Subject: Servo motor for our feed axes

Hello,

We build saws and routers for panel factories. Each feed axis needs a brushless servo motor on its gearbox, or on a machine wall with a belt pulley. We expect to take 3,000 a year and want to pay no more than 650 euros each.

The motor must give 15 N m continuously and 45 N m at peak, at up to 3,000 rpm, in 40 °C air with no fan. Our 400 V drive supplies 12 A continuous and 36 A peak. Slow feeds must be smooth, so please keep cogging under 0.5 N m peak to peak. A pulley or pinion may put 1,000 N across the middle of the shaft end. We want 15,000 hours from the bearings under that load at full speed. Dust and splashes are normal, so we ask for IP64.

The mounting is fixed: IEC 60072 FF165, with M10 bolts on a 165 mm circle and a 130 mm spigot. The shaft end is 28 j6 x 60 with an 8 x 7 x 50 key and an M10 end thread. Behind the flange face we have 320 mm. Nothing may stand more than 145 mm above the axis or 85 mm to either side. One fitter mounts the motor, so it must stay under 20 kg.

The drive reads a two-pole resolver (7 V, 10 kHz) and a 130 °C PTC thermistor through a 17-pin M23 plug. The power cable is 11 mm thick, ends in M5 ring lugs and needs an M20 entry. It comes from the side on most machines and from the drive end on some.

I understand that you machine, press, wind, paint and assemble in your own works. For castings, forgings, profiles, mouldings, powder metal, sheet work and rubber you have the usual outside suppliers.

Kind regards,
Head of purchasing

The designer's answer:

**What sets the size**

Torque grows with rotor diameter squared times length. The side limit of 85 mm rules out the next common frame, 190 mm square, which would stand 95 mm from the axis. I take a 145 mm square frame. It holds a 122 mm stator and a rotor 72 mm across, with 140 mm of active length. A slimmer 60 mm rotor would need 140 x (72/60)² = 202 mm of stack. That makes the motor about 351 mm long, against 320 allowed.

The price decides the winding. A distributed winding has coils that cross each other outside the stack, which costs length and handwork. I choose twelve coils, each on its own tooth, laid by a needle winder. With the insulating end caps they stand only 12 mm out of each end of the stack. Eight magnet poles go with twelve teeth.

**Torque from 12 amperes**

Each coil has 21 turns of two 0.9 mm wires, and four coils in series make a phase of 84 turns. I estimate 2.5 mWb a pole, or 2.4 after skew. At 3,000 rpm the frequency is 200 Hz, so a phase gives 4.44 x 200 x 84 x 0.866 x 0.0024 = 155 V, or 269 V between lines. That is 131 V below the drive's 400 V. The drop across the winding must fit in too, but its inductive part adds at a right angle, so it may be larger than that gap. The torque constant is 3 x 155 / 314 = 1.48 N m/A: 15 N m take 10.1 A and 45 N m take 30.4 A.

A phase has 28.6 m of wire at 1.27 mm², which is 0.39 ohm. Warm, the three phases lose about 160 W. That heat has to leave without a fan, so the stator is bonded into a finned aluminium housing.

The stator is 280 stamped sheets of M400-50A, 0.5 mm thick, bonded into a stack. The ring behind the slots is 7.1 mm at its narrowest. Half a pole's flux gives 1.25 mWb / (7.1 x 140 mm²) = 1.26 T there from the magnets alone, short of the 1.5 T or so where this steel starts to saturate.

**Smooth at slow feed**

Twelve teeth and eight poles cog every 15 degrees. Slanted magnets would cure that but are expensive. Instead I cut the rotor into five rows of straight magnets and turn each row 3 degrees from the last, so the rows' pulls cancel. I estimate under 0.3 N m left, against 4.2 with the rows in line.

Each row sits on its own sintered yoke, 28 mm long, pressed on a knurled shaft seat. The flux in the yoke is nearly steady, so it needs no sheets, and pressed powder gives the eight flats without milling. The NdFeB magnets are glued on. At 3,000 rpm one pulls outward with 0.022 kg x 0.033 m x 314² = 72 N. On 23 x 27.6 mm of glue that is 0.11 MPa, and a structural adhesive holds several MPa even warm. A glass band 0.3 mm thick keeps a loose magnet or chip out of the 1.0 mm air gap. Turned aluminium plates close both ends. Steel ones would short the magnets' ends.

**A thousand newtons on the shaft end**

The load acts 30 mm ahead of the flange face. The bearing centres lie 22 and 233.5 mm behind it. The rear bearing sees 1,000 x 52 / 211.5 = 246 N and the front one 1,246 N, or about 1,275 N with its share of the rotor's weight. A 6206 with 19.5 kN capacity lasts (19.5/1.275)³ = 3,580 million turns, about 19,900 h at 3,000 rpm. The lighter 6006, with 13.2 kN, would reach only about 6,200 h.

The front bearing is fixed by a shoulder and a circlip on each ring. The rear 6205 floats, because the aluminium frame grows more than the steel shaft: 212 mm x 11e-6 x 60 K = 0.14 mm. A wave spring loads it with 130 N.

The shaft is C45, ground on its journals. At the front bearing the load bends it with 52 N m, which is 20 MPa at 30 mm diameter. The circlip groove, 28.6 mm across, sees 19 MPa of bending and, at 45 N m, 10 MPa of shear. Tripled for the notch, they combine to about 77 MPa, against some 250 MPa of fatigue strength. At 45 N m the key carries 3,210 N on 42 x 3 mm of hub, or 26 MPa, against the 100 MPa usual for steel. Both are low.

**Frame: a sawn profile between two castings**

A one-piece cast body would need a long core and a large die. An extruded 6063 housing brings its fins and bolt channels with it. Sawing, boring, a milled seat for the box and a few holes finish it, which suits the price. The stator slides in from the rear through a 123 mm register and stops on a shoulder at the 120 mm front register. Hot-cured epoxy fills the 0.06 mm all round, and the housing closes on it as it cools. At 45 N m the bond carries 740 N over 53,700 mm², or 0.014 MPa.

The two shields have fins on four sides, so their dies need four slides. At 3,000 a year I have them gravity cast in A356, with stock on every seat for turning. The small sensor cover, terminal box and lid have thin walls and few machined faces, so they are pressure die-cast in A380.

Eight short screws would mean tapping both housing ends. Four M8 x 200 tie bolts run through the extruded channels instead and need only four threads, 16 mm deep, in the front shield's lugs. At 8 kN each and 0.15 friction they resist 4.8 kN of slip. Peak torque needs about 0.7 kN at the joint.

**Feedback, wiring and sealing**

A frameless resolver goes straight on the shaft tail, which saves a coupling and a second pair of bearings. A stainless washer and an M6 bolt hold its rotor. Its stator turns in a pocket of the rear shield until it is set to zero, then a clamp ring holds it. Its lead loops under the cover to the M23 connector. The thermistor's wires join it through a grommet in the shield's web.

Three phase leads rise through a 16 mm hole in the housing to a six-stud board in the terminal box. The box has an M20 entry to the side and one to the front; the unused one is plugged.

A 30 x 47 x 7 lip seal closes the shaft and O-rings close both registers. Foam gaskets lie under the box, its lid and the cover. Cast stops beside the screws hold the foam at 1.7 mm from 2.5, and give bare metal contact for the earth.

**Assembly and service**

The wound stator is bonded in first. The rotor is built, balanced and pressed through the front bearing. Its shaft circlip goes on through the seal's seat. A fixture guides the rotor into the stator against the magnets' pull. Then come the rear shield, tie bolts, resolver, connector and cover, the box and its wiring, and last the lip seal, key and nameplate. The seal can be changed from outside. A front bearing means drawing the rotor, and a damaged winding means a new housing with its stator.

**Check against the brief**

- 15 N m continuous in 40 °C air: to be tested. I estimate the winding 55 K above the air from copper loss; iron loss at full speed comes on top. It has to be worked out before release, as the 130 °C thermistor leaves it only 35 K.
- 45 N m peak: to be tested for saturation. By the torque constant it takes 30.4 A of 36.
- 3,000 rpm on 400 V: to be tested at peak torque. The induced voltage alone is 269 V; the drop across the winding comes on top, and its inductance must be calculated first.
- Cogging under 0.5 N m: to be tested; estimated under 0.3.
- 1,000 N and 15,000 h: met as fatigue life, about 19,900 h at the front bearing, the more heavily loaded one. The life of the grease in a warm motor is to be tested.
- Length 320: met, 289.2 mm. Height 145: met, 129.9 mm at the lid. Side 85: met, 73 mm at the gland and nameplate, without the customer's cables and plug. An 11 mm cable can't bend in the 12 mm left at the gland, so the customer must still say whether these count.
- Mass under 20 kg: about 18 by estimate, to be weighed.
- IP64: to be tested.
- Flange: met in bolt circle, spigot and holes. These are 12 mm for the M10 bolts, as the standard gives; 11.5 mm would be 0.5 mm too small. Shaft end: met, 28 j6 x 60 with 8 x 7 x 50 key and M10 thread. Plug and cable entries: met, 17-pin M23 and two M20, with a gland for 7 to 13 mm. Resolver and thermistor: met, two poles at 7 V and 10 kHz, and 130 °C.
- 650 euros: not costed; suppliers' prices are still to be asked. Tooth coils, the extruded housing, sintered yokes and straight magnets serve it.

Weak spots: only 30.6 mm lie between the flange and the lugs behind it, so an M10 x 20 socket screw is the longest that goes in straight. It leaves 10 mm of thread in the wall, and the lug behind it leaves too little room for the short arm of a plain hex key, so it takes a ball-ended key; studs and nuts avoid both. The resolver's lead clears the cover by 0.7 mm and must be laid with care; the cover should be made deeper, for which 30.8 mm of length are free. The balance plates' holes hold little putty, so a larger imbalance has to be drilled out of the plates.

design.py (build123d, millimetres) builds the pieces and their assembly, and ends with product, the parts list, where each made piece names the folder of its shop programs. Its other words: bodies: what moves as one, the first standing still; joins: how the copies of a body hold; joints: a tree, each at 0 in the pose drawn; cables: drawn only; order: each copy with the way it comes from, and how far; show: about six seconds of the product at work; stands: false if it is held, hung or bolted down; mounted: what a wall, door or bench holds; part_of: the larger machine; in_place: wound, tied or threaded where it sits; carries: the load of its use; yearly: how many are made in a year; spec: the ratings, loads, sizes and flows of such a product; drives: what moves each axis; tools: tool points with their payload. Part 1 of 2:

FILE: design.py
"""Brushless permanent magnet servo motor: 145 frame, 15 N m, 3000 rpm, terminal box and resolver."""
import functools
import math

from build123d import *

# Round pieces are built about Z with Y up. A station is a distance behind the flange face.

# ---- Frame
FLANGE, FLANGE_T, FLANGE_R = 145, 10, 12
PCD, FLANGE_HOLE = 165, 12
SPIGOT_D, SPIGOT_H = 130, 3.5  # IEC 60072 FF165, j6
RECESS_D, RECESS_FLOOR, NOSE_D = 96, 5, 56
FRONT_L, HOUSING_L, REAR_L, COVER_H = 57, 171, 49, 10.5
REAR_AT = FRONT_L + HOUSING_L
HEIGHT = FLANGE / 2
TUBE_R, EXTRUDED_BORE = 66, 118.5
FIN_TOP, FIN_PITCH, GROOVES, GROOVE_W = 72.5, 7, 8, 3.8
GROOVE_DEPTH, CAST_GROOVE_DEPTH, FIN_DRAFT = 5.5, 10.5, 3
FIN_DROP = 6.5  # the fins of both shields sink by this toward the ends
RIB_EDGE, CHANNEL_FLOOR = 33.5, 54
LIP_IN, LIP_OUT, LIP_TOP, LIP_GROOVE, CORNER_FACE = 44.5, 52, 72, 2, 67
TIE_R, TIE_D, TIE_L, TIE_VOID, TIE_HOLE, TIE_SPOT = 77, 8, 200, 11, 9, 14
FRONT_LUG, REAR_LUG, TIE_WASHER_T = 16, 11, 2
FRONT_REGISTER, REAR_REGISTER, REGISTER_L, REGISTER_PLAY = 120, 123, 4.5, 0.04
CORD, RING_GROOVE_W, RING_GROOVE_DEPTH, RING_GROOVE_AT = 1.5, 2.1, 1.25, 1.1
DOWEL_D, DOWEL_L, DOWEL_DEPTH, DOWEL_AT, DOWEL_FIT, DOWEL_PLAY = 4, 12, 6, (30, -61), 0.02, 0.2  # tight in the housing, free in the shields
STOCK, LEAD_IN = 1.2, 0.5
GASKET_T, GASKET_GAP = 2.5, 1.7  # closed-cell foam; cast stops at the screws set the gap

# ---- Stator: 12 tooth coils in star
STATOR_D, STATOR_BORE, BOND_PLAY = 122, 74, 0.12
STACK_AT, STACK_L, SHEET_T = 62, 140, 0.5
SHEETS = round(STACK_L / SHEET_T)
STACK_END = STACK_AT + STACK_L
TEETH, TOOTH_W, SLOT_MOUTH, SLOT_FLOOR, SLOT_R, SHOE_TIP, SHOE_ROOT = 12, 13, 3, 53.5, 1.2, 38.2, 39.5
TOOTH_ANGLE = 360 / TEETH
LINER_T, LINER_MOUTH, LINER_PROUD = 0.5, 3.8, 2.2  # it wraps under the shoes and stands out of both ends, for creepage
COIL_IN, COIL_OUT, COIL_BUILD_IN, COIL_BUILD_OUT = 40, 51, 2.5, 5.3  # 2.4 stay free between two coils, for the winding needle
CROWN_W, CROWN_H, CROWN_R, CAP_WALL, PLINTH_H = TOOTH_W + 2 * LINER_T, 4, 3, 1.5, 2.5
CHEEK_IN, CHEEK_OUT = (17.5, 7.5), (24, 9.5)  # width and height of the end cap's cheeks

# ---- Rotor: 8 surface poles under a glass band
POLES, CORE_FLAT, CORE_SEAT, CORE_FIT = 8, 30.5, 36, 0.05
MAGNET_W, MAGNET_R, MAGNET_ROWS, BAND_T, NUB_H = 23, 35.7, 5, 0.3, 1
YOKE_L, MAGNET_PLAY = STACK_L / MAGNET_ROWS, 0.4
MAGNET_L = YOKE_L - MAGNET_PLAY
SKEW_STEP = 360 / math.lcm(TEETH, POLES) / MAGNET_ROWS  # each row of magnets is turned by this from the one before, so that their cogging cancels
PLATE_D, PLATE_T, PLATE_HOLE, PLATE_HOLE_R, PLATE_FIT = 70, 5, 5, 28, 0.08

# ---- Shaft and bearings
SHAFT_D, SHAFT_L = 28, 60  # IEC 60072 shaft end 28 j6 x 60
KEY_W, KEY_H, KEY_L, KEYWAY_DEPTH, KEY_ANGLE, KEY_FIT = 8, 7, 50, 4, 25, 0.03  # DIN 6885 form A, keyway P9
END_THREAD, END_THREAD_L, TAIL_THREAD, TAIL_THREAD_L = 10, 22, 6, 16  # DIN 332 form D centres
FRONT_BEARING, FRONT_BEARING_AT = (30, 62, 16), 14  # 6206, fixed
REAR_BEARING, REAR_BEARING_AT = (25, 52, 15), 226  # 6205, floating
JOURNAL_FIT, FLOAT_PLAY = 0.01, 0.03  # journals k5, the floating seat G7
SEAL, SEAL_AT, SEAL_STOP_D, SEAL_FIT = (30, 47, 7), 2, 43, 0.2  # DIN 3760
SHAFT_CLIP, BORE_CLIP = (28.6, 1.5, 1.6), (65, 2, 2.15)  # DIN 471 and DIN 472: groove, clip, groove width
FRONT_HUB_END, FRONT_RELIEF_D, FRONT_RELIEF_L = 37, 55, 2
FRONT_SHOULDER_D, COLLAR_D, COLLAR_L, REAR_SHOULDER_D, RESOLVER_SHOULDER_D = 37, 41, 8, 31, 22
RELIEF_W, RELIEF_DEPTH = 2, 0.3
SPRING_GAP, SPRING_T, SPRING_BORE, SPRING_D, SPRING_WAVES = 2.5, 0.6, 44, 51.6, 4  # pressed in by 1.1, it gives 130 N

# ---- Resolver, size 21
RESOLVER_D, RESOLVER_NECK, RESOLVER_BORE, RESOLVER_AIR_D = 52.4, 48, 17, 33
RESOLVER_AT, RESOLVER_L, RESOLVER_SEAT_L, RESOLVER_PROUD = 250, 25, 13, 0.3
SHAFT_END = RESOLVER_AT + RESOLVER_L - 0.5
CLAMP_D, CLAMP_T, CLAMP_SCREW_R, CLAMP_EAR_R = 60, 4, 33, 6.5
END_WASHER_D, END_WASHER_T = 23, 3
REAR_HUB_R, REAR_HUB_BORE, WEB_AT, WEB_T = 31, 41, 6, 4.5
SENSOR_HOLE_D, SENSOR_HOLE_AT = 7, (0, 41)

# ---- Sensor cover and signal connector
COVER_W, COVER_D, COVER_WALL, COVER_SCREW_R, ROOM_W, ROOM_D, ROOM_BOSS = 108, 129, 3, 57.5, 100, 120, 5
CONNECTOR_AT, CONNECTOR_PAD, CONNECTOR_PAD_W, PAD_START, CONNECTOR_HOLE = 255, 62, 49, 8, 20
CONNECTOR_BASE, CONNECTOR_BASE_H, CONNECTOR_PITCH = 36, 10, 30
CONNECTOR_D, CONNECTOR_TOP, BARREL_D, BARREL_AT, BARREL_L = 25, 111, 23, 95, 42  # M23 angled receptacle
DUST_CAP_D, DUST_CAP_L, DUST_CAP_WALL, DUST_CAP_FIT = 26, 13, 2, 0.08

# ---- Terminal box: X along the motor, Z up from its foot
BOX_AT, BOX_W, BOX_R, BOX_H, BOX_WALL, BOX_FLOOR, DRAFT = 183, 90, 5, 54, 3, 4, 1.5
PAD, PAD_FROM, FOOT_L, FOOT_W, FOOT_H = 66.5, 140, 84, 77, 5.5
BOX_SCREWS = (66, 56)
LID_W, LID_R, LID_H, LID_WALL, LID_PITCH, LID_BOSS = 92, 6, 6, 2.5, 80, 4.5
ENTRY_D, ENTRY_PITCH, ENTRY_AT, ENTRY_SPOT, ENTRY_FACE, ENTRY_WALL = 20, 1.5, 36.5, 28, 44, 5.5  # M20 x 1.5 of EN 60423
LEAD_AT, LEAD_HOLE, GROMMET_HOLE, GROMMET_WALL, GROMMET_LIP = 30, 16, 11, 1.5, 2
BOARD, BOARD_AT, BOARD_SEAT, STUD_PITCH, STUD_FOOT, STUD_L = (36, 56, 12), -4, 13, 20, 6, 12
LINK_W, LINK_T, LUG_T, LUG_L, LUG_ANGLE = 11, 1, 0.8, 16, 30
EARTH_AT, EARTH_SEAT = (21, -25), 14
NAMEPLATE, NAMEPLATE_AT, NAMEPLATE_R = (76, 46, 0.5), 137.5, 2.5

# ---- Screws: head diameter and height, key; washers: bore, outside, thickness
CAP_HEADS = {3: (5.5, 3, 2.5), 4: (7, 4, 3), 5: (8.5, 5, 4), 6: (10, 6, 5), 8: (13, 8, 6)}
SUNK_HEAD_D = 8.96
WASHER_M5 = (5.3, 10, 1)
CLEARANCE = {3: 3.4, 4: 4.5, 5: 5.5, 6: 6.6}
THREAD_PITCH = {3: 0.5, 4: 0.7, 5: 0.8, 6: 1, 8: 1.25, 10: 1.5}
BOX_THREAD_L, LID_THREAD_L, BOARD_THREAD_L, EARTH_THREAD_L = 7.8, 8, 8, 8.5
COVER_THREAD_L, CLAMP_THREAD_L, CONNECTOR_THREAD_L = 10, 10, 7.5
STANDING = (Align.CENTER, Align.CENTER, Align.MIN)


def tan(degrees):
    return math.tan(math.radians(degrees))


def polar(r, degrees):
    return r * math.cos(math.radians(degrees)), r * math.sin(math.radians(degrees))


def corners(length, width):
    return [(sx * length / 2, sy * width / 2) for sx, sy in ((1, 1), (-1, 1), (-1, -1), (1, -1))]


def mirrored(points):
    """A half outline followed by its mirror image about the second axis."""
    return points + [(-p[0], *p[1:]) for p in reversed(points)]


def diagonals(r):
    return [polar(r, 45 + 90 * k) for k in range(4)]


def outline(points, plane=Plane.XY):
    """A sketch through points (u, v), or (u, v, corner radius)."""
    if sum(a[0] * b[1] - a[1] * b[0] for a, b in zip(points, points[1:] + points[:1])) < 0:
        points = points[::-1]
    with BuildSketch() as sketch:
        Polygon(*[p[:2] for p in points], align=None)
        for radius in sorted({p[2] for p in points if len(p) > 2}):
            spots = [Vector(*p[:2]) for p in points if p[2:] == (radius,)]
            fillet([v for v in sketch.vertices() if any((Vector(v) - s).length < 1e-6 for s in spots)], radius)
    return plane * sketch.sketch


def section(points):
    """A half section (radius, z), to be revolved about Z."""
    return outline(points, Plane.XZ)


def ring_section(bore, outside, z0, z1):
    return section([(bore / 2, z0), (outside / 2, z0), (outside / 2, z1), (bore / 2, z1)])


def tap_drill(d):
    return {8: 6.8}.get(d, d - THREAD_PITCH[d])


def drill_depth(d, thread_l):
    return thread_l + 1.6 * THREAD_PITCH[d]


def blind_hole(d, depth, core=None, core_depth=None, point=140):
    """A hole that runs down from z = 0: a thread or reamed part, the drilled core and its point."""
    core, core_depth = core or tap_drill(d), core_depth or drill_depth(d, depth)
    with BuildPart(mode=Mode.PRIVATE) as hole:
        revolve(section([(0, 0), (d / 2, 0), (d / 2, -depth), (core / 2, -depth), (core / 2, -core_depth), (0, -core_depth - core / 2 / tan(point / 2))]))
    return hole.part


def dowel_hole():
    """In a shield: the register centres, and the dowel only clocks."""
    with BuildPart(mode=Mode.PRIVATE) as hole:
        r, depth = (DOWEL_D + DOWEL_PLAY) / 2, DOWEL_DEPTH + 1
        revolve(section([(0, 0), (r, 0), (r, -depth), (0, -depth - r * tan(31))]))
    return hole.part


def stops(places, bore, outside):
    """Half rings beside screws, each on the side that its place's X points to; the screws clamp on them, and the gasket passes on the other side."""
    with BuildSketch() as half:
        Circle(outside / 2)
        Circle(bore / 2, mode=Mode.SUBTRACT)
        with Locations((0.3, 0)):
            Rectangle(outside, outside, align=(Align.MIN, Align.CENTER), mode=Mode.INTERSECT)
    with BuildPart(mode=Mode.PRIVATE) as pads:
        with BuildSketch():
            with Locations(places):
                add(half.sketch)
        extrude(amount=-GASKET_GAP)
    return pads.part


# ======================================================================== frame
def fin_points(depth, foot=44):
    """One side's fins between two heavy ribs, in order from right to left."""
    lean = tan(FIN_DRAFT)
    half = [(RIB_EDGE + (FIN_TOP - foot) * tan(2), foot), (RIB_EDGE, FIN_TOP, 1)]
    for k in range(GROOVES // 2):
        x, top, root = (GROOVES / 2 - 0.5 - k) * FIN_PITCH, GROOVE_W / 2, GROOVE_W / 2 - depth * lean
        half += [(x + top, FIN_TOP, 1), (x + root, FIN_TOP - depth, 1), (x - root, FIN_TOP - depth, 1), (x - top, FIN_TOP, 1)]
    return mirrored(half)


def corner_points(grooved):
    """A corner rib: a slanted face between two lips, on a foot that floors the channels beside it."""
    half = [(RIB_EDGE - 2, CHANNEL_FLOOR - 2), (RIB_EDGE - 2, CHANNEL_FLOOR), (LIP_IN - (LIP_TOP - CHANNEL_FLOOR) * tan(2), CHANNEL_FLOOR, 2), (LIP_IN, LIP_TOP, 1), (LIP_OUT, LIP_TOP, 1)]
    inner = LIP_OUT + LIP_GROOVE
    if grooved:
        half += [(LIP_OUT, CORNER_FACE - LIP_GROOVE, 0.6), (inner, CORNER_FACE - LIP_GROOVE, 0.6), (inner, CORNER_FACE, 0.5)]
    else:
        half += [(LIP_OUT + 0.3, CORNER_FACE + LIP_GROOVE - 0.3, 1)]
    return half + [(p[1], p[0], *p[2:]) for p in reversed(half)]


def housing_profile():
    """The extruded section."""
    with BuildSketch() as profile:
        Circle(TUBE_R)
        with PolarLocations(0, 4):
            add(outline(fin_points(GROOVE_DEPTH)))
            add(outline(corner_points(grooved=True)))
        fillet([v for v in profile.vertices() if abs(Vector(v).length - TUBE_R) < 1e-4], 2)
        Circle(EXTRUDED_BORE / 2, mode=Mode.SUBTRACT)
        with Locations(diagonals(TIE_R)):
            Circle(TIE_VOID / 2, mode=Mode.SUBTRACT)
    return profile.sketch


HOUSING_BORE = [  # (radius, z) from the front: register, stator seat against its shoulder, register
    (FRONT_REGISTER / 2 + LEAD_IN, 0), (FRONT_REGISTER / 2, 0.8), (FRONT_REGISTER / 2, STACK_AT - FRONT_L), (STATOR_D / 2, STACK_AT - FRONT_L),
    (STATOR_D / 2, STACK_END - FRONT_L + 1), (REAR_REGISTER / 2, STACK_END - FRONT_L + 3), (REAR_REGISTER / 2, HOUSING_L - 0.8), (REAR_REGISTER / 2 + LEAD_IN, HOUSING_L)]
PAD_SCREWS = [(y, BOX_AT - FRONT_L + x) for x, y in corners(*BOX_SCREWS)]


def make_housing():
    with BuildPart() as housing:
        extrude(housing_profile(), HOUSING_L)
        with BuildPart(mode=Mode.SUBTRACT):
            revolve(section([(0, 0), *HOUSING_BORE, (0, HOUSING_L)]))
            with Locations((0, PAD, PAD_FROM - FRONT_L)):  # seat of the terminal box
                Box(RIB_EDGE + LIP_IN, FIN_TOP, HOUSING_L, align=(Align.CENTER, Align.MIN, Align.MIN))
            with Locations(Location((0, PAD, BOX_AT + LEAD_AT - FRONT_L), (-90, 0, 0))):  # way of the phase leads
                Cylinder(LEAD_HOLE / 2, 24)
            with Locations([Location((x, PAD, z), (-90, 0, 0)) for x, z in PAD_SCREWS]):
                add(blind_hole(5, BOX_THREAD_L))
            with Locations(Location((*DOWEL_AT, 0), (180, 0, 0)), Location((*DOWEL_AT, HOUSING_L))):
                add(blind_hole(DOWEL_D - DOWEL_FIT, DOWEL_DEPTH + 0.9, DOWEL_D - 0.2, DOWEL_DEPTH + 1, 118))
    return housing.part


def shield_fins(start, joint, end):
    """One side's cast fins, from z = start to end; they meet the housing's at z = joint and sink away from it."""
    sink = -FIN_DROP / (end - joint)
    with BuildPart(mode=Mode.PRIVATE) as fins:
        way = Vector(0, sink * (end - start), end - start)
        extrude(outline(fin_points(CAST_GROOVE_DEPTH), Plane((0, sink * (start - joint), start))), way.length, way)
    return fins.part


def shield_lug(profile):
    """A corner lug: the corner rib's outline, cut to a side view (distance along the diagonal, z)."""
    with BuildPart(mode=Mode.PRIVATE) as lug:
        extrude(outline(corner_points(grooved=False)), 2 * FRONT_L, both=True)
        extrude(outline(profile, Plane((0, 0, 0), x_dir=(1, 1, 0), z_dir=(1, -1, 0))), RIB_EDGE, both=True, mode=Mode.INTERSECT)
    return lug.part


def register_profile(d, face, way):
    """A shield's joint face and register with its O-ring groove, from the rim in; way is the side that it stands on."""
    r, root = (d - REGISTER_PLAY) / 2, d / 2 - RING_GROOVE_DEPTH
    steps = [(FLANGE, 0), (r, 0), (r, RING_GROOVE_AT), (root, RING_GROOVE_AT), (root, RING_GROOVE_AT + RING_GROOVE_W), (r, RING_GROOVE_AT + RING_GROOVE_W),
             (r, REGISTER_L - LEAD_IN), (r - LEAD_IN, REGISTER_L)]
    return [(radius, face + way * z) for radius, z in steps]


FRONT_BEARING_END = FRONT_BEARING_AT + FRONT_BEARING[2]
SEAL_END = SEAL_AT + SEAL[2]
SEAL_SEAT = [(SEAL[1] / 2 + LEAD_IN, SEAL_AT), (SEAL[1] / 2, SEAL_AT + 1), (SEAL[1] / 2, SEAL_END), (SEAL_STOP_D / 2, SEAL_END)]
FRONT_SEAT = [
    (FRONT_BEARING[1] / 2 + LEAD_IN, FRONT_HUB_END), (FRONT_BEARING[1] / 2, FRONT_HUB_END - 1), (FRONT_BEARING[1] / 2, FRONT_BEARING_AT), (FRONT_RELIEF_D / 2, FRONT_BEARING_AT),
    (FRONT_RELIEF_D / 2, FRONT_BEARING_AT - FRONT_RELIEF_L), (SEAL_STOP_D / 2, FRONT_BEARING_AT - FRONT_RELIEF_L), (SEAL_STOP_D / 2, SEAL_END)]
FLANGE_FACE = [(SPIGOT_D / 2 - LEAD_IN, -SPIGOT_H), (SPIGOT_D / 2, LEAD_IN - SPIGOT_H), (SPIGOT_D / 2, 0), (FLANGE, 0)]


def lug_cores():
    """Pins of the die that core out the feet of the front lugs.."""
    with BuildPart(mode=Mode.PRIVATE) as cores:
        with BuildSketch(Plane.XY.offset(FRONT_L + STOCK)):
            with PolarLocations(TUBE_R + 0.5, 4, 45):
                SlotOverall(10, 6, rotation=90)
        extrude(amount=-13, taper=2.8)
    return cores.part


def front_hollows():
    """What the two die halves keep free in the front shield: the recess, the bore, and the ribbed room round the hub."""
    nose, end, floor = -SPIGOT_H - STOCK, FRONT_L + REGISTER_L + STOCK, RECESS_FLOOR + 5
    seal, seat, stop = (d / 2 - STOCK for d in (SEAL[1], FRONT_BEARING[1], SEAL_STOP_D))
    hub, shoulder = FRONT_BEARING[1] / 2 + 4.4, FRONT_BEARING_AT + STOCK
    with BuildPart(mode=Mode.PRIVATE) as hollows:
        revolve(section([
            (0, nose), (RECESS_D / 2, nose), (RECESS_D / 2 - 0.3, -1), (RECESS_D / 2 - 5, RECESS_FLOOR, 4), (NOSE_D / 2 + 2, RECESS_FLOOR, 2), (NOSE_D / 2, SEAL_AT, 1),
            (seal, SEAL_AT), (seal - 0.4, SEAL_END - STOCK), (stop - 0.4, SEAL_END - STOCK), (stop, shoulder), (seat - 0.8, shoulder), (seat, FRONT_HUB_END),
            (hub, FRONT_HUB_END), (hub + 0.9, floor, 2), (54.5, floor, 3), (56.4, end), (0, end)]))
        with BuildSketch(Plane.XY.offset(floor - 1)):  # ribs
            with PolarLocations(46, 8, 22.5):
                Rectangle(26, 4.8)
        extrude(amount=18, taper=2.5, mode=Mode.SUBTRACT)
        add(lug_cores())
    return hollows.part


@functools.cache
def front_casting():
    """The front shield as it leaves the die, with stock on its faces and seats."""
    face, joint, nose, end = -STOCK, FRONT_L + STOCK, -SPIGOT_H - STOCK, FRONT_L + REGISTER_L + STOCK
    spigot, register, lug = SPIGOT_D / 2 + STOCK, FRONT_REGISTER / 2 + STOCK, FRONT_L - FRONT_LUG
    with BuildPart() as shield:
        with BuildSketch(Plane.XY.offset(face)):
            RectangleRounded(FLANGE, FLANGE, FLANGE_R)
        extrude(amount=FLANGE_T + 3)
        revolve(section([(0, face), (100, face), (100, FLANGE_T - 0.4), (0, FLANGE_T + 1.8)]), mode=Mode.INTERSECT)  # draft for the slides
        revolve(section([(0, nose), (spigot - 0.2, nose), (spigot, face), (spigot, FLANGE_T - 1), (60.5, FLANGE_T + 4), (63, FRONT_L - 8), (TUBE_R, FRONT_L - 3), (TUBE_R, joint),
                         (register, joint), (register - 0.25, end), (0, end)]))
        with PolarLocations(0, 4):
            add(shield_lug([(56, lug - 1), (TIE_R + 4.5, lug, 2), (89, FRONT_L - 3), (89, joint), (56, joint)]))
            add(shield_fins(joint, FRONT_L, FLANGE_T - 1))
        add(front_hollows(), mode=Mode.SUBTRACT)
    return shield.part


def make_front_shield():
    with BuildPart() as shield:
        add(front_casting())
        with BuildPart(mode=Mode.SUBTRACT):
            revolve(section([(0, -10), (0, -SPIGOT_H), *FLANGE_FACE, (FLANGE, -10)]))
            revolve(section([*register_profile(FRONT_REGISTER, FRONT_L, 1), (0, FRONT_L + REGISTER_L), (0, FRONT_L + 10), (FLANGE, FRONT_L + 10)]))
            revolve(section([(0, SEAL_AT), *SEAL_SEAT, *FRONT_SEAT[-2::-1], (0, FRONT_HUB_END)]))
            revolve(ring_section(0, BORE_CLIP[0], FRONT_BEARING_END, FRONT_BEARING_END + BORE_CLIP[2]))
            with BuildSketch():
                with Locations(diagonals(PCD / 2)):
                    Circle(FLANGE_HOLE / 2)
            extrude(amount=FLANGE_T + 2)
            with BuildSketch(Plane.XY.offset(FRONT_L)):
                with Locations(diagonals(TIE_R)):
                    Circle(TIE_D / 2)
            extrude(amount=-FRONT_LUG - 2)
            with Locations((*DOWEL_AT, FRONT_L)):
                add(dowel_hole())
    return shield.part


def clipped_square(width, d, boss=0, plane=Plane.XY):
    """The outline of the sensor cover and of the room under it: a square cut by a circle, less the screw bosses."""
    with BuildSketch() as sketch:
        Rectangle(width, width)
        Circle(d / 2, mode=Mode.INTERSECT)
        fillet(sketch.vertices(), 8)
        if boss:
            with PolarLocations(COVER_SCREW_R + 5, 4, 45):
                RectangleRounded(10 + 2 * boss, 2 * boss, boss - 1, mode=Mode.SUBTRACT)
            fillet([v for v in sketch.vertices() if abs(Vector(v).length - d / 2) < 1e-4 and abs(abs(v.X) - abs(v.Y)) < 1.5 * boss], 1.5)
    return plane * sketch.sketch


SPRING_SEAT = REAR_BEARING_AT + REAR_BEARING[2] + SPRING_GAP - REAR_AT
RESOLVER_SEAT = RESOLVER_AT - REAR_AT
REAR_HUB_END = RESOLVER_SEAT + RESOLVER_SEAT_L
REAR_SEAT = [  # the bearing floats in it
    (REAR_BEARING[1] / 2 + LEAD_IN, -REGISTER_L), ((REAR_BEARING[1] + FLOAT_PLAY) / 2, 1 - REGISTER_L), ((REAR_BEARING[1] + FLOAT_PLAY) / 2, SPRING_SEAT), (REAR_HUB_BORE / 2, SPRING_SEAT),
    (REAR_HUB_BORE / 2, RESOLVER_SEAT)]
RESOLVER_POCKET = [
    (RESOLVER_D / 2 + LEAD_IN, REAR_HUB_END), (RESOLVER_D / 2 + 0.02, REAR_HUB_END - LEAD_IN), (RESOLVER_D / 2 + 0.02, RESOLVER_SEAT), (REAR_HUB_BORE / 2, RESOLVER_SEAT)]
CLAMP_SCREWS = [(CLAMP_SCREW_R, 0), (-CLAMP_SCREW_R, 0)]
CONNECTOR_SCREWS = [(x, CONNECTOR_AT - REAR_AT + z) for x, z in corners(CONNECTOR_PITCH, CONNECTOR_PITCH)]


def rear_hollows():
    """What the two die halves keep free in the rear shield: the end winding's room, the bore, and the resolver's room.."""
    nose, end, floor, hub_end = -REGISTER_L - STOCK, REAR_L + STOCK, WEB_AT + WEB_T, REAR_HUB_END + STOCK
    lean, seat, pocket, waist = (end - floor) * tan(2), *(d / 2 - STOCK for d in (REAR_BEARING[1], RESOLVER_D, REAR_HUB_BORE))
    with BuildPart(mode=Mode.PRIVATE) as hollows:
        loft([clipped_square(ROOM_W - 2 * lean, ROOM_D - 2 * lean, ROOM_BOSS + lean, Plane.XY.offset(floor)), clipped_square(ROOM_W, ROOM_D, ROOM_BOSS, Plane.XY.offset(end))], ruled=True)
        revolve(section([(0, floor), (REAR_HUB_R + 3, floor), (REAR_HUB_R + 0.2, floor + 2.5, 2), (REAR_HUB_R - 0.7, hub_end), (0, hub_end)]), mode=Mode.SUBTRACT)
        with BuildSketch(Plane.XY.offset(floor)):
            SlotCenterToCenter(2 * CLAMP_SCREW_R, 10)
        extrude(amount=hub_end - floor, taper=2, mode=Mode.SUBTRACT)
        with Locations(Location((0, CONNECTOR_PAD + STOCK, CONNECTOR_AT - REAR_AT), (90, 0, 0))):  # cored by the top slide
            Cone(CONNECTOR_HOLE / 2 - STOCK, CONNECTOR_HOLE / 2 - STOCK - 0.6, 10, align=STANDING)
        revolve(section([(REAR_HUB_R - 0.6, nose), (REAR_HUB_R, WEB_AT, 2), (57, WEB_AT, 2), (57.6, nose)]))
        revolve(section([(0, nose), (seat, nose), (seat - 0.8, SPRING_SEAT - STOCK), (waist, SPRING_SEAT - STOCK), (waist - 0.4, RESOLVER_SEAT + STOCK),
                         (pocket - 0.6, RESOLVER_SEAT + STOCK), (pocket, hub_end), (0, hub_end)]))
    return hollows.part


@functools.cache
def rear_casting():
    """The rear shield as it leaves the die, with stock on its faces and seats."""
    joint, nose, end, register, lug = -STOCK, -REGISTER_L - STOCK, REAR_L + STOCK, REAR_REGISTER / 2 + STOCK, REAR_LUG + STOCK + 0.3
    top = Plane((0, CONNECTOR_PAD + STOCK, CONNECTOR_AT - REAR_AT), x_dir=(1, 0, 0), z_dir=(0, -1, 0))
    with BuildPart() as shield:
        revolve(section([(0, joint), (TUBE_R - 0.5, joint), (COVER_D / 2 + 0.3, end), (0, end)]))
        with BuildSketch(Plane.XY.offset(joint)):  # flats under the fins
            with PolarLocations(COVER_W / 2 + 10.8, 4):
                Rectangle(20, 2 * RIB_EDGE)
        extrude(amount=end - joint, mode=Mode.SUBTRACT)
        revolve(section([(0, nose), (register - 0.25, nose), (register, joint), (TUBE_R, joint), (TUBE_R, 2.5), (57, 6.5), (0, 6.5)]))
        with PolarLocations(0, 4):
            add(shield_lug([(56, joint), (89, joint), (89, 0), (TIE_R + 7.5, lug - 0.3), (TUBE_R + 2, lug + 0.3), (60, lug + 6), (56, lug + 6)]))
            add(shield_fins(joint, 0, end))
        with BuildSketch(top):  # the connector's pad joins the thin fins, which are level with it
            RectangleRounded((GROOVES - 2) * FIN_PITCH, CONNECTOR_BASE + 1, 0.8)
        extrude(amount=12, taper=-3)
        pocket = [(CONNECTOR_PAD + STOCK, PAD_START - 1), (FIN_TOP + 1, PAD_START - 2), (FIN_TOP + 1, end), (CONNECTOR_PAD + STOCK, end)]
        extrude(outline(pocket, Plane.YZ), CONNECTOR_PAD_W / 2, both=True, mode=Mode.SUBTRACT)
        add(rear_hollows(), mode=Mode.SUBTRACT)
    return shield.part


def make_rear_shield():
    with BuildPart() as shield:
        add(rear_casting())
        with BuildPart(mode=Mode.SUBTRACT):
            revolve(section([*register_profile(REAR_REGISTER, 0, -1), (0, -REGISTER_L), (0, -10), (FLANGE, -10)]))
            revolve(section([(0, -REGISTER_L), *REAR_SEAT, *RESOLVER_POCKET[-2::-1], (CLAMP_SCREW_R + 7, REAR_HUB_END), (CLAMP_SCREW_R + 7, REAR_L), (FLANGE, REAR_L), (FLANGE, REAR_L + 5), (0, REAR_L + 5)]))
            with Locations([(x, y, REAR_LUG) for x, y in diagonals(TIE_R)]):
                Cylinder(TIE_HOLE / 2, 2 * REAR_LUG + 1)
                Cylinder(TIE_SPOT / 2, 4, align=STANDING)
            with Locations((*SENSOR_HOLE_AT, WEB_AT + WEB_T / 2)):
                Cylinder(SENSOR_HOLE_D / 2, 2 * WEB_T)
            with BuildSketch(Plane((0, CONNECTOR_PAD, PAD_START + REAR_L / 2), x_dir=(1, 0, 0), z_dir=(0, 1, 0))):
                RectangleRounded(CONNECTOR_PAD_W, REAR_L, 3)
            extrude(amount=STOCK + 0.5)
            with Locations(Location((0, CONNECTOR_PAD, CONNECTOR_AT - REAR_AT), (-90, 0, 0))):
                Cylinder(CONNECTOR_HOLE / 2, 36)
            with Locations([Location((x, CONNECTOR_PAD, z), (-90, 0, 0)) for x, z in CONNECTOR_SCREWS]):
                add(blind_hole(3, CONNECTOR_THREAD_L))
            with Locations([(x, y, REAR_L) for x, y in diagonals(COVER_SCREW_R)]):
                add(blind_hole(4, COVER_THREAD_L))
            with Locations([(x, y, REAR_HUB_END) for x, y in CLAMP_SCREWS]):
                add(blind_hole(4, CLAMP_THREAD_L))
            with Locations(Location((*DOWEL_AT, 0), (180, 0, 0))):
                add(dowel_hole())
    return shield.part


COVER_SEAT = 3.5  # the screw heads bear this far above the rim


@functools.cache
def make_sensor_cover():
    lean, room = COVER_H * tan(2), COVER_H - COVER_WALL
    with BuildPart() as cover:
        loft([clipped_square(COVER_W, COVER_D), clipped_square(COVER_W - 2 * lean, COVER_D - 2 * lean, plane=Plane.XY.offset(COVER_H))], ruled=True)
        fillet(cover.edges().group_by(Axis.Z)[-1], 1.5)
        with BuildPart(mode=Mode.SUBTRACT) as hollow:
            loft([clipped_square(ROOM_W + 1, ROOM_D + 1, 6.5), clipped_square(ROOM_W, ROOM_D, 7, Plane.XY.offset(room))], ruled=True)
            fillet(hollow.edges().group_by(Axis.Z)[-1], 1)
        with BuildSketch():  # four ribs, whose tabs guide it into the shield
            with PolarLocations(ROOM_W / 2 - 0.85, 4):
                Rectangle(5.9, 8)
        extrude(amount=room + 1, taper=-3)
        with BuildSketch():
            with PolarLocations(ROOM_W / 2 - 2.1, 4):
                Rectangle(3.4, 8)
        extrude(amount=-GASKET_GAP - 2.3, taper=5)
        with BuildSketch():  # a stop beside each screw
            with PolarLocations(COVER_SCREW_R + 4.55, 4, 45):
                RectangleRounded(4.3, CLEARANCE[4] - 0.2, 0.5)
        extrude(amount=-GASKET_GAP, taper=3)
        with Locations(diagonals(COVER_SCREW_R)):  # cored, with draft
            Cone(CLEARANCE[4] / 2, CLEARANCE[4] / 2 + 0.25, COVER_SEAT, align=STANDING, mode=Mode.SUBTRACT)
            with Locations((0, 0, COVER_SEAT)):
                Cone(3.8, 4.3, COVER_H - COVER_SEAT, align=STANDING, mode=Mode.SUBTRACT)
    return cover.part


def make_cover_gasket():
    with BuildPart() as gasket:
        extrude(clipped_square(COVER_W, COVER_D), GASKET_T)
        extrude(clipped_square(ROOM_W + 0.6, ROOM_D + 0.6, 6.5), GASKET_T, mode=Mode.SUBTRACT)
        with BuildSketch():  # it passes inside each screw and its stop
            with PolarLocations(COVER_SCREW_R + 5, 4, 45):
                SlotCenterToCenter(10, CLEARANCE[4] + 0.2)
        extrude(amount=GASKET_T, mode=Mode.SUBTRACT)
    return gasket.part


def make_nameplate():
    with BuildPart() as plate:
        with BuildSketch():
            RectangleRounded(*NAMEPLATE[:2], NAMEPLATE_R)
        extrude(amount=NAMEPLATE[2])
    return plate.part


# ======================================================================== terminal box
LID_SCREWS = corners(LID_PITCH, LID_PITCH)
BOARD_SCREWS = [(BOARD_AT, STUD_PITCH / 2), (BOARD_AT, -STUD_PITCH / 2)]
STUDS = [(BOARD_AT + x * STUD_PITCH / 2, y * STUD_PITCH) for x in (1, -1) for y in (-1, 0, 1)]
ENTRIES = [Location((0, -ENTRY_FACE, ENTRY_AT), (90, 0, 0)), Location((-ENTRY_FACE, 0, ENTRY_AT), (0, -90, 0))]


def notched_square(width, boss, plane=Plane.XY):
    """The room of the box or its lid: a square less four corner bosses."""
    edge, inner = width / 2, LID_PITCH / 2 - boss
    quarter = [(edge, inner, 1.5), (inner, inner, 3.5), (inner, edge, 1.5)]
    return outline(mirrored([(p[0], -p[1], p[2]) for p in reversed(quarter)] + quarter), plane)


@functools.cache
def box_casting():
    """The terminal box as it leaves the die."""
    lean, shelf = tan(DRAFT), FOOT_H + BOX_WALL
    room, narrow = BOX_W - 2 * BOX_WALL, (BOX_H - shelf) * lean
    with BuildPart() as box:
        with BuildSketch(Plane.XY.offset(BOX_H)):
            RectangleRounded(BOX_W, BOX_W, BOX_R)
        extrude(amount=FOOT_H - BOX_H, taper=DRAFT)
        fillet(box.edges().group_by(Axis.Z)[0], 1.5)
        with BuildSketch(Plane.XY.offset(FOOT_H)):
            RectangleRounded(FOOT_L, FOOT_W, 9)
        extrude(amount=-FOOT_H, taper=2)
        add(stops([Location((x, y), -math.copysign(90, y)) for x, y in corners(*BOX_SCREWS)], CLEARANCE[5] + 0.6, 11))
        with BuildPart(mode=Mode.SUBTRACT):  # the room, with bosses for entries, board and earth
            loft([notched_square(room - 2 * narrow, LID_BOSS + narrow, Plane.XY.offset(shelf)), notched_square(room, LID_BOSS, Plane.XY.offset(BOX_H))], ruled=True)
            with BuildSketch(Plane.XY.offset(shelf)):
                RectangleRounded(FOOT_L - 2 * BOX_WALL, FOOT_W - 2 * BOX_WALL, 7)
            extrude(amount=BOX_FLOOR - shelf, taper=4)
            with BuildSketch(Plane.XY.offset(ENTRY_AT + ENTRY_SPOT / 2)):
                with PolarLocations(ENTRY_FACE - ENTRY_WALL + 3, 2, 180, 180):
                    Rectangle(5, ENTRY_SPOT)
            extrude(amount=BOX_FLOOR - ENTRY_AT - ENTRY_SPOT / 2, taper=-DRAFT, mode=Mode.SUBTRACT)
            with Locations([(x, y, BOX_FLOOR) for x, y in BOARD_SCREWS]):
                Cone(4.6, 4, BOARD_SEAT - BOX_FLOOR, align=STANDING, mode=Mode.SUBTRACT)
            with Locations((*EARTH_AT, BOX_FLOOR)):
                Cone(5.2, 4.8, EARTH_SEAT - BOX_FLOOR, align=STANDING, mode=Mode.SUBTRACT)
            with Locations((*EARTH_AT, EARTH_SEAT - EARTH_THREAD_L - 1)):  # a cored lead for its thread
                Cone(1.35, 1.9, EARTH_THREAD_L + 1, align=STANDING)
    return box.part


def make_terminal_box():
    with BuildPart() as box:
        add(box_casting())
        with Locations(ENTRIES):
            Cylinder(ENTRY_SPOT / 2, 2, align=STANDING, mode=Mode.SUBTRACT)
            Cylinder(ENTRY_D / 2, 2 * (ENTRY_WALL + 1), mode=Mode.SUBTRACT)
        with BuildSketch():
            with Locations(corners(*BOX_SCREWS)):
                Circle(CLEARANCE[5] / 2)
            with Locations((LEAD_AT, 0)):
                Circle(GROMMET_HOLE / 2)
        extrude(amount=BOX_FLOOR, mode=Mode.SUBTRACT)
        with Locations([(x, y, BOX_H) for x, y in LID_SCREWS]):
            add(blind_hole(4, LID_THREAD_L), mode=Mode.SUBTRACT)
        with Locations([(x, y, BOARD_SEAT) for x, y in BOARD_SCREWS]):
            add(blind_hole(4, BOARD_THREAD_L), mode=Mode.SUBTRACT)
        with Locations((*EARTH_AT, EARTH_SEAT)):
            add(blind_hole(5, EARTH_THREAD_L), mode=Mode.SUBTRACT)
    return box.part


@functools.cache
def lid_casting():
    room, depth = BOX_W - 2 * BOX_WALL, LID_H - LID_WALL
    with BuildPart() as lid:
        with BuildSketch():
            RectangleRounded(LID_W, LID_W, LID_R)
        extrude(amount=LID_H, taper=2.5)
        fillet(lid.edges().group_by(Axis.Z)[-1], 1.2)
        with BuildPart(mode=Mode.SUBTRACT) as hollow:
            loft([notched_square(room, 5), notched_square(room - 0.6, 5.3, Plane.XY.offset(depth))], ruled=True)
            fillet(hollow.edges().group_by(Axis.Z)[-1], 1)
        with BuildSketch(Plane.XY.offset(depth + 1)):  # tabs that centre it in the box
            with PolarLocations(room / 2 - 1.5, 4):
                Rectangle(3.2, 16)
        extrude(amount=-(depth + GASKET_GAP + 3.3), taper=4)
        add(stops([Location(p, 45 + 90 * k) for k, p in enumerate(LID_SCREWS)], CLEARANCE[4] + 0.5, 2 * BOX_R))
    return lid.part


def make_box_lid():
    with BuildPart() as lid:
        add(lid_casting())
        with Locations([(x, y, LID_H) for x, y in LID_SCREWS]):
            CounterSinkHole(CLEARANCE[4] / 2, SUNK_HEAD_D / 2, counter_sink_angle=90)
    return lid.part


def make_lid_gasket():
    with BuildPart() as gasket:
        with BuildSketch():
            Rectangle(BOX_W + 1, BOX_W + 1)
            Rectangle(math.hypot(LID_PITCH, LID_PITCH), math.hypot(LID_PITCH, LID_PITCH), rotation=45, mode=Mode.INTERSECT)  # it passes inside each screw and its stop
            add(notched_square(BOX_W - 2 * BOX_WALL, 6), mode=Mode.SUBTRACT)
            with Locations(LID_SCREWS):
                Circle(CLEARANCE[4] / 2, mode=Mode.SUBTRACT)
        extrude(amount=GASKET_T)
    return gasket.part


def make_box_gasket():
    with BuildPart() as gasket:
        with BuildSketch():
            RectangleRounded(FOOT_L, 2 * RIB_EDGE + 1, 4)
            with Locations(corners(*BOX_SCREWS)):
                Circle(CLEARANCE[5] / 2, mode=Mode.SUBTRACT)
            Rectangle(BOX_SCREWS[0] + 11.4, BOX_SCREWS[1], mode=Mode.SUBTRACT)  # it passes outside the screws and their stops
        extrude(amount=GASKET_T)
    return gasket.part


def make_terminal_link():
    with BuildPart() as link:
        with BuildSketch():
            SlotCenterToCenter(STUD_PITCH, LINK_W)
            with GridLocations(STUD_PITCH, 0, 2, 1):
                Circle(WASHER_M5[0] / 2, mode=Mode.SUBTRACT)
        extrude(amount=LINK_T)
    return link.part


# ======================================================================== stator
def flank(radius):
    """Half the width of a slot at that distance from the axis."""
    return radius * tan(TOOTH_ANGLE / 2) - TOOTH_W / 2 / math.cos(math.radians(TOOTH_ANGLE / 2))


SLOT = mirrored([(SLOT_MOUTH / 2, STATOR_BORE / 2 - 2), (SLOT_MOUTH / 2, SHOE_TIP, 0.4), (flank(SHOE_ROOT), SHOE_ROOT, 0.4), (flank(SLOT_FLOOR), SLOT_FLOOR, SLOT_R)])


def make_stator_lamination():
    with BuildPart() as sheet:
        with BuildSketch():
            Circle((STATOR_D - BOND_PLAY) / 2)
            Circle(STATOR_BORE / 2, mode=Mode.SUBTRACT)
            with PolarLocations(0, TEETH, TOOTH_ANGLE / 2):
                add(outline(SLOT), mode=Mode.SUBTRACT)
        extrude(amount=SHEET_T)
    return sheet.part


def make_slot_liner():
    """A channel that lines a slot's floor, flanks and shoes. X runs along the slot, Z away from the axis."""
    with BuildPart() as liner:
        with BuildSketch(Plane.YZ):
            add(outline(SLOT))
            add(offset(outline([(*p[:2], SLOT_R) if p[1] == SLOT_FLOOR else p[:2] for p in SLOT]), -LINER_T, kind=Kind.INTERSECTION, mode=Mode.PRIVATE), mode=Mode.SUBTRACT)
            Rectangle(LINER_MOUTH, 2 * COIL_MID, mode=Mode.SUBTRACT)
        extrude(amount=STACK_L / 2 + LINER_PROUD, both=True)
    return liner.part


@functools.cache
def make_end_cap():
    """The insulator on a tooth's end: a hollow crown between two cheeks, on a plinth that stands between the liners. Y is radial, Z leaves the stack."""
    span, middle, lean = COIL_OUT - COIL_IN, (COIL_IN + COIL_OUT) / 2, tan(1)
    with BuildPart() as cap:
        crown = mirrored([(CROWN_W / 2, 0), (CROWN_W / 2 - CROWN_H * lean, CROWN_H, CROWN_R)])
        extrude(outline(crown, Plane.XZ), span / 2 + CAP_WALL / 2, both=True)
        for (width, height), side in ((CHEEK_IN, -1), (CHEEK_OUT, 1)):
            y = side * (span + CAP_WALL) / 2
            with BuildPart():
                extrude(outline(mirrored([(width / 2, 0), (width / 2 - height * lean, height, 4)]), Plane.XZ.offset(-y)), CAP_WALL, both=True)
                blade = [(y - CAP_WALL / 2, 0), (y + CAP_WALL / 2, 0), (y + CAP_WALL / 2 - height * lean, height), (y - CAP_WALL / 2 + height * lean, height)]
                extrude(outline(blade, Plane.YZ), width, both=True, mode=Mode.INTERSECT)
        with BuildSketch():
            RectangleRounded(TOOTH_W - 0.2, span + 2 * CAP_WALL - 0.2, 1)
        extrude(amount=-PLINTH_H, taper=1)
        with BuildSketch(Plane.XY.offset(-PLINTH_H)):
            RectangleRounded(TOOTH_W - 2 * CAP_WALL + 0.4, span, 1.2)
        pocket = extrude(amount=PLINTH_H + CROWN_H - CAP_WALL, taper=1.5, mode=Mode.PRIVATE)
        add(pocket.fillet(0.8, pocket.edges().group_by(Axis.Z)[-1]), mode=Mode.SUBTRACT)
    return cap.part


def make_coil():
    """21 turns of two 0.9 mm enamelled wires, wound on the tooth; the turns are not drawn."""
    length = STACK_L + 2 * (PLINTH_H + CROWN_H)
    with BuildPart() as coil:
        for radius, build in ((COIL_IN, COIL_BUILD_IN), (COIL_OUT, COIL_BUILD_OUT)):
            with BuildSketch(Plane.XY.offset(radius - COIL_IN)):
                RectangleRounded(length + 2 * build, CROWN_W + 2 * build, CROWN_R + build)
        loft(ruled=True)
        with BuildSketch():
            RectangleRounded(length, CROWN_W, CROWN_R)
        extrude(amount=COIL_OUT - COIL_IN, mode=Mode.SUBTRACT)
    return coil.part


def make_thermistor():
    with BuildPart() as bead:
        with BuildSketch():
            RectangleRounded(9, 4, 1.5)
        extrude(amount=2.5)
    return bead.part


def make_star_splice():
    with BuildPart() as splice:
        with BuildSketch():
            RectangleRounded(6, 10, 1.5)
        extrude(amount=5)
    return splice.part


# ======================================================================== rotor
def core_points():
    """The yoke's rim: a flat for each magnet, with a nub between neighbours."""
    edge, points = MAGNET_W / 2 + 0.1, []
    for k in range(POLES):
        c, s = polar(1, k * 360 / POLES)
        for u, v in ((CORE_FLAT + NUB_H, -edge), (CORE_FLAT, -edge), (CORE_FLAT, edge), (CORE_FLAT + NUB_H, edge)):
            points.append((u * c - v * s, u * s + v * c, 0.3 if u > CORE_FLAT else 0.1))
    return points


def yoke_blank(stock):
    """One section of the core, a row of magnets long; the lead-ins of its bore end in a flat for the punches."""
    bore, land = (CORE_SEAT - CORE_FIT) / 2, 0.1
    with BuildPart() as yoke:
        extrude(outline(core_points()), YOKE_L)
        mouth = [(0, 0), (bore + land + LEAD_IN, 0), (bore + land, LEAD_IN), (bore - stock, LEAD_IN)]
        revolve(section(mouth + [(r, YOKE_L - z) for r, z in reversed(mouth)]), mode=Mode.SUBTRACT)
    return yoke.part


def make_rotor_yoke():
    with BuildPart() as yoke:
        add(yoke_blank(0))
    return yoke.part


def make_magnet():
    with BuildPart() as magnet:
        with BuildSketch():
            with Locations((-CORE_FLAT, 0)):
                Circle(MAGNET_R)
            Rectangle(MAGNET_R, MAGNET_W, align=(Align.MIN, Align.CENTER), mode=Mode.INTERSECT)
        extrude(amount=MAGNET_L)
    return magnet.part


def make_ring(bore, outside, width):
    with BuildPart() as ring:
        revolve(ring_section(bore, outside, 0, width))
    return ring.part


def make_balance_plate():
    with BuildPart() as plate:
        revolve(ring_section(CORE_SEAT - PLATE_FIT, PLATE_D, 0, PLATE_T))
        chamfer(plate.edges().filter_by(GeomType.CIRCLE), LEAD_IN)
        with PolarLocations(PLATE_HOLE_R, POLES, 180 / POLES):  # they take the balancing putty
            Hole(PLATE_HOLE / 2)
    return plate.part


SEAT_AT, SEAT_END = STACK_AT - PLATE_T, STACK_END + PLATE_T + 2
REAR_JOURNAL_END = REAR_BEARING_AT + REAR_BEARING[2] + 1
SHAFT_STEPS = [  # diameter, from, to
    (SHAFT_D, -SHAFT_L, 0), (FRONT_BEARING[0] + JOURNAL_FIT, 0, FRONT_BEARING_END), (FRONT_SHOULDER_D, FRONT_BEARING_END, SEAT_AT - COLLAR_L), (COLLAR_D, SEAT_AT - COLLAR_L, SEAT_AT),
    (CORE_SEAT, SEAT_AT, SEAT_END), (REAR_SHOULDER_D, SEAT_END, REAR_BEARING_AT), (REAR_BEARING[0] + JOURNAL_FIT, REAR_BEARING_AT, REAR_JOURNAL_END),
    (RESOLVER_SHOULDER_D, REAR_JOURNAL_END, RESOLVER_AT), (RESOLVER_BORE - 0.02, RESOLVER_AT, SHAFT_END)]
SHAFT_GROOVES = [  # root diameter, from, to: the circlip's, and a relief for the grinding wheel at each shoulder
    (SHAFT_D - 2 * RELIEF_DEPTH, -RELIEF_W, 0), (SHAFT_CLIP[0], FRONT_BEARING_AT - SHAFT_CLIP[2], FRONT_BEARING_AT),
    (FRONT_BEARING[0] - 2 * RELIEF_DEPTH, FRONT_BEARING_END - RELIEF_W, FRONT_BEARING_END), (REAR_BEARING[0] - 2 * RELIEF_DEPTH, REAR_BEARING_AT, REAR_BEARING_AT + RELIEF_W),
    (RESOLVER_BORE - 2 * RELIEF_DEPTH, RESOLVER_AT, RESOLVER_AT + RELIEF_W)]
END_CENTRE_D, TAIL_CENTRE_D = 12, 8


def shaft_side(steps, way):
    """(radius, z) from a free end to the collar, with a lead-in on each step; way is 1 from the front, -1 from the rear."""
    points = []
    for d, *ends in steps:
        start, stop = ends[::way]
        edge = 1 if d == SHAFT_D else 0.4
        points += [(d / 2 - edge, start), (d / 2, start + way * edge), (d / 2, stop)]
    return points


def make_shaft():
    with BuildPart() as shaft:
        revolve(section([(0, -SHAFT_L), *shaft_side(SHAFT_STEPS[:4], 1), *shaft_side(SHAFT_STEPS[:3:-1], -1)[::-1], (0, SHAFT_END)]))
        for d, z0, z1 in SHAFT_GROOVES:
            revolve(ring_section(d, d + 2, z0, z1), mode=Mode.SUBTRACT)
        for end, d, depth, centre in ((Location((0, 0, -SHAFT_L), (180, 0, 0)), END_THREAD, END_THREAD_L, END_CENTRE_D), (Location((0, 0, SHAFT_END)), TAIL_THREAD, TAIL_THREAD_L, TAIL_CENTRE_D)):
            with Locations(end):
                add(blind_hole(d, depth), mode=Mode.SUBTRACT)
                Cone(0, centre / 2, centre / 2 / tan(30), align=(Align.CENTER, Align.CENTER, Align.MAX), mode=Mode.SUBTRACT)
        with BuildSketch(Plane((0, SHAFT_D / 2 - KEYWAY_DEPTH, -SHAFT_L / 2), x_dir=(0, 0, 1), z_dir=(0, 1, 0))):
            SlotOverall(KEY_L, KEY_W - KEY_FIT)
        extrude(amount=KEY_H, mode=Mode.SUBTRACT)
    return shaft.part


def make_end_washer():
    with BuildPart() as washer:
        revolve(ring_section(CLEARANCE[6], END_WASHER_D, 0, END_WASHER_T))
        chamfer(washer.faces().sort_by(Axis.Z)[0].outer_wire().edges(), LEAD_IN)
    return washer.part


def clamp_outline():
    with BuildSketch() as sketch:
        Circle(CLAMP_D / 2)
        SlotCenterToCenter(2 * CLAMP_SCREW_R, 2 * CLAMP_EAR_R)
        fillet([v for v in sketch.vertices() if abs(Vector(v).length - CLAMP_D / 2) < 1e-4], 2)
    return sketch.sketch


def make_resolver_clamp():
    with BuildPart() as clamp:
        extrude(clamp_outline(), CLAMP_T)
        Hole(RESOLVER_NECK / 2 + 0.25)
        with Locations(CLAMP_SCREWS):
            Hole(CLEARANCE[4] / 2)
    return clamp.part


# ======================================================================== bought parts
def make_cap_screw(d, length):
    head, high, key = CAP_HEADS[d]
    with BuildPart() as screw:
        revolve(section([(0, -length), (0.4 * d, -length), (d / 2, 0.1 * d - length), (d / 2, 0), (head / 2, 0), (head / 2, 0.9 * high), (0.45 * head, high), (0, high)]))
        with BuildSketch(Plane.XY.offset(high)):
            RegularPolygon(key / 2, 6, major_radius=False)
        extrude(amount=-0.55 * high, mode=Mode.SUBTRACT)
    return screw.part


def make_lid_screw():
    with BuildPart() as screw:
        revolve(section([(0, -14), (1.6, -14), (2, -13.6), (2, 2 - SUNK_HEAD_D / 2), (SUNK_HEAD_D / 2, 0), (0, 0)]))
        with BuildSketch():
            RegularPolygon(1.25, 6, major_radius=False)
        extrude(amount=-1.8, mode=Mode.SUBTRACT)
    return screw.part


def make_flange_nut():
    with BuildPart() as nut:
        with BuildSketch():
            RegularPolygon(4, 6, major_radius=False)
        extrude(amount=5)
        revolve(section([(2.5, 0), (4.7, 0), (4.7, 4.5), (4, 5), (2.5, 5)]), mode=Mode.INTERSECT)
        revolve(section([(2.5, 0), (5.9, 0), (5.9, 1), (3.8, 1.7), (2.5, 1.7)]))
    return nut.part


def make_dowel():
    with BuildPart() as pin:
        Cylinder(DOWEL_D / 2, DOWEL_L, align=STANDING)
        chamfer(pin.edges().filter_by(GeomType.CIRCLE), 0.4)
    return pin.part


def make_key():
    with BuildPart() as key:
        with BuildSketch():
            SlotOverall(KEY_L, KEY_W)
        extrude(amount=KEY_H)
        chamfer(key.edges().group_by(Axis.Z)[-1], 0.3)
    return key.part


def ball_track(bearing, play=0.0):
    """The section of a bearing's row of balls."""
    bore, outside, width = bearing
    with BuildSketch(Plane.XZ) as track:
        with Locations(((bore + outside) / 4, width / 2)):
            Circle(0.15 * (outside - bore) + play)
    return track.sketch


def race_d(bearing):
    return bearing[0] + 0.3 * (bearing[1] - bearing[0])


def make_inner_ring(bearing):
    bore, race, width = bearing[0] / 2, race_d(bearing) / 2, bearing[2]
    with BuildPart() as ring:
        revolve(section([(bore, 0, 0.8), (race, 0), (race, width), (bore, width, 0.8)]))
        revolve(ball_track(bearing, 0.02), mode=Mode.SUBTRACT)
    return ring.part

def make_outer_ring(bearing):
    """With the balls and both seals, which lie just under its faces."""
    (_, outside, width), bore = bearing, race_d(bearing) / 2 + 0.3
    rim = outside / 2 - 4
    with BuildPart() as ring:
        revolve(section([(bore, 0.3), (rim, 0.3), (rim, 0), (outside / 2, 0, 0.8), (outside / 2, width, 0.8), (rim, width), (rim, width - 0.3), (bore, width - 0.3)]))
        revolve(ball_track(bearing))
    return ring.part


def make_circlip(groove_d, thickness, width):
    """An open ring with two eyes; width is negative for one that sits in a bore."""
    r = groove_d / 2
    with BuildPart() as clip:
        with BuildSketch():
            Circle(max(r, r + width))
            Circle(min(r, r + width), mode=Mode.SUBTRACT)
            eye = r + math.copysign(3 if width > 0 else 4.5, width)
            with Locations((eye, 4), (eye, -4)):
                Circle(2.4)
                Circle(1, mode=Mode.SUBTRACT)
            with Locations((r, 0)):
                Rectangle(20, 3.6, mode=Mode.SUBTRACT)
        extrude(amount=thickness)
    return clip.part


def make_shaft_seal():
    """Drawn as moulded: the lip a little under the shaft's size, the rim a little over the seat's."""
    r, outer, width = SEAL[0] / 2, (SEAL[1] + SEAL_FIT) / 2, SEAL[2]
    with BuildPart() as seal:
        revolve(section([(r + 1, 0), (outer, 0, 0.5), (outer, width), (outer - 2, width), (outer - 2, 2), (r + 2.6, 2), (r + 2.6, width - 1), (r + 1, width - 1), (r - 0.2, width - 2.2), (r + 1, 2)]))
    return seal.part


def make_o_ring(register):
    with BuildPart() as ring:
        Torus(register / 2 - RING_GROOVE_DEPTH + CORD / 2, CORD / 2)
    return ring.part


def make_wave_spring():
    """3.6 high when free; drawn 0.1 into each of its seats."""
    swing, steps = (SPRING_GAP + 0.2 - SPRING_T) / 2, 12
    with BuildPart() as spring:
        for wave in range(SPRING_WAVES):
            for k in range(steps + 1):
                angle = 360 / SPRING_WAVES * (wave + k / steps)
                middle = (*polar((SPRING_BORE + SPRING_D) / 4, angle), SPRING_GAP / 2 + polar(swing, SPRING_WAVES * angle)[0])
                with BuildSketch(Plane(middle, x_dir=(*polar(1, angle), 0), z_dir=(*polar(1, angle + 90), 0))):
                    Rectangle((SPRING_D - SPRING_BORE) / 2, SPRING_T)
            loft()
    return spring.part


def make_resolver_stator():
    shoulder, bore = RESOLVER_SEAT_L + RESOLVER_PROUD, RESOLVER_AIR_D / 2 + 0.4
    with BuildPart() as stator:
        revolve(section([(bore, 0), (RESOLVER_D / 2, 0, 0.5), (RESOLVER_D / 2, shoulder), (RESOLVER_NECK / 2, shoulder), (RESOLVER_NECK / 2, RESOLVER_L, 1), (bore, RESOLVER_L)]))
    return stator.part


def make_connector():
    """Angled 17-pin receptacle on a square base; its barrel points to -Y."""
    top, axis = CONNECTOR_TOP - CONNECTOR_PAD, BARREL_AT - CONNECTOR_PAD
    with BuildPart() as connector:
        with BuildSketch():
            RectangleRounded(CONNECTOR_BASE, CONNECTOR_BASE, 3)
        extrude(amount=CONNECTOR_BASE_H)
        revolve(section([(0, 0), (14, 0), (14, CONNECTOR_BASE_H + 6, 1), (CONNECTOR_D / 2, CONNECTOR_BASE_H + 7), (CONNECTOR_D / 2, top, 2), (0, top)]))
        barrel = Plane((0, 0, axis), x_dir=(1, 0, 0), z_dir=(0, -1, 0))
        with BuildSketch(barrel):
            Circle(BARREL_D / 2)
        extrude(amount=BARREL_L)
        with BuildSketch(barrel.offset(BARREL_L)):  # the mouth with its pins and key
            Circle(BARREL_D / 2 - 2)
            with PolarLocations(6.5, 11):
                Circle(0.5, mode=Mode.SUBTRACT)
            with PolarLocations(3, 6):
                Circle(0.5, mode=Mode.SUBTRACT)
            with Locations((0, BARREL_D / 2 - 2)):
                Rectangle(2, 2.4, mode=Mode.SUBTRACT)
        extrude(amount=-10, mode=Mode.SUBTRACT)
        Cylinder(CONNECTOR_HOLE / 2 - 1, axis - 6, align=STANDING, mode=Mode.SUBTRACT)
        with Locations(corners(CONNECTOR_PITCH, CONNECTOR_PITCH)):
            Cylinder(CLEARANCE[3] / 2, 2 * CONNECTOR_BASE_H, mode=Mode.SUBTRACT)
    return connector.part


def make_dust_cap():
    bore = (BARREL_D - DUST_CAP_FIT) / 2
    with BuildPart() as cap:
        revolve(section([(0, 0), (bore, 0), (bore, DUST_CAP_WALL - DUST_CAP_L), (DUST_CAP_D / 2, DUST_CAP_WALL - DUST_CAP_L), (DUST_CAP_D / 2, DUST_CAP_WALL, 1.2), (0, DUST_CAP_WALL)]))
    return cap.part


ENTRY_THREAD_L = 8


def make_gland():
    with BuildPart() as gland:
        revolve(section([(6.5, -ENTRY_THREAD_L), (ENTRY_D / 2, -ENTRY_THREAD_L), (ENTRY_D / 2, 0), (12.5, 0), (12.5, 1.5), (11, 1.5), (11, 12), (11.8, 12), (11.8, 29, 3), (6, 29), (6, 27.5),
                         (0, 27.5), (0, 25), (6.5, 25)]))  # its sealing plug is in
        for z, high in ((1.5, 6), (13, 8)):
            with BuildSketch(Plane.XY.offset(z)):
                RegularPolygon(12, 6, major_radius=False)
                Circle(13.4, mode=Mode.INTERSECT)
                Circle(8, mode=Mode.SUBTRACT)
            extrude(amount=high)
    return gland.part


def make_blanking_plug():
    with BuildPart() as plug:
        revolve(section([(0, -1), (7.5, -1), (7.5, -ENTRY_THREAD_L), (ENTRY_D / 2, -ENTRY_THREAD_L), (ENTRY_D / 2, 0), (12.5, 0), (12, 5.5, 2), (0, 5.5)]))
        with Locations((0, 0, 5.5)):
            Box(2, 14, 3, mode=Mode.SUBTRACT)
    return plug.part


def make_grommet(hole, wall):
    bore, waist, lip = hole / 2 - GROMMET_WALL, hole / 2, hole / 2 + GROMMET_LIP
    with BuildPart() as grommet:
        revolve(section([(bore, -GROMMET_WALL, 0.5), (lip, -GROMMET_WALL, 1), (lip, 0), (waist, 0), (waist, wall), (lip, wall), (lip, wall + GROMMET_WALL, 1), (bore, wall + GROMMET_WALL, 0.5)]))
    return grommet.part


BOARD_WEB = 6  # under the heads of its two screws
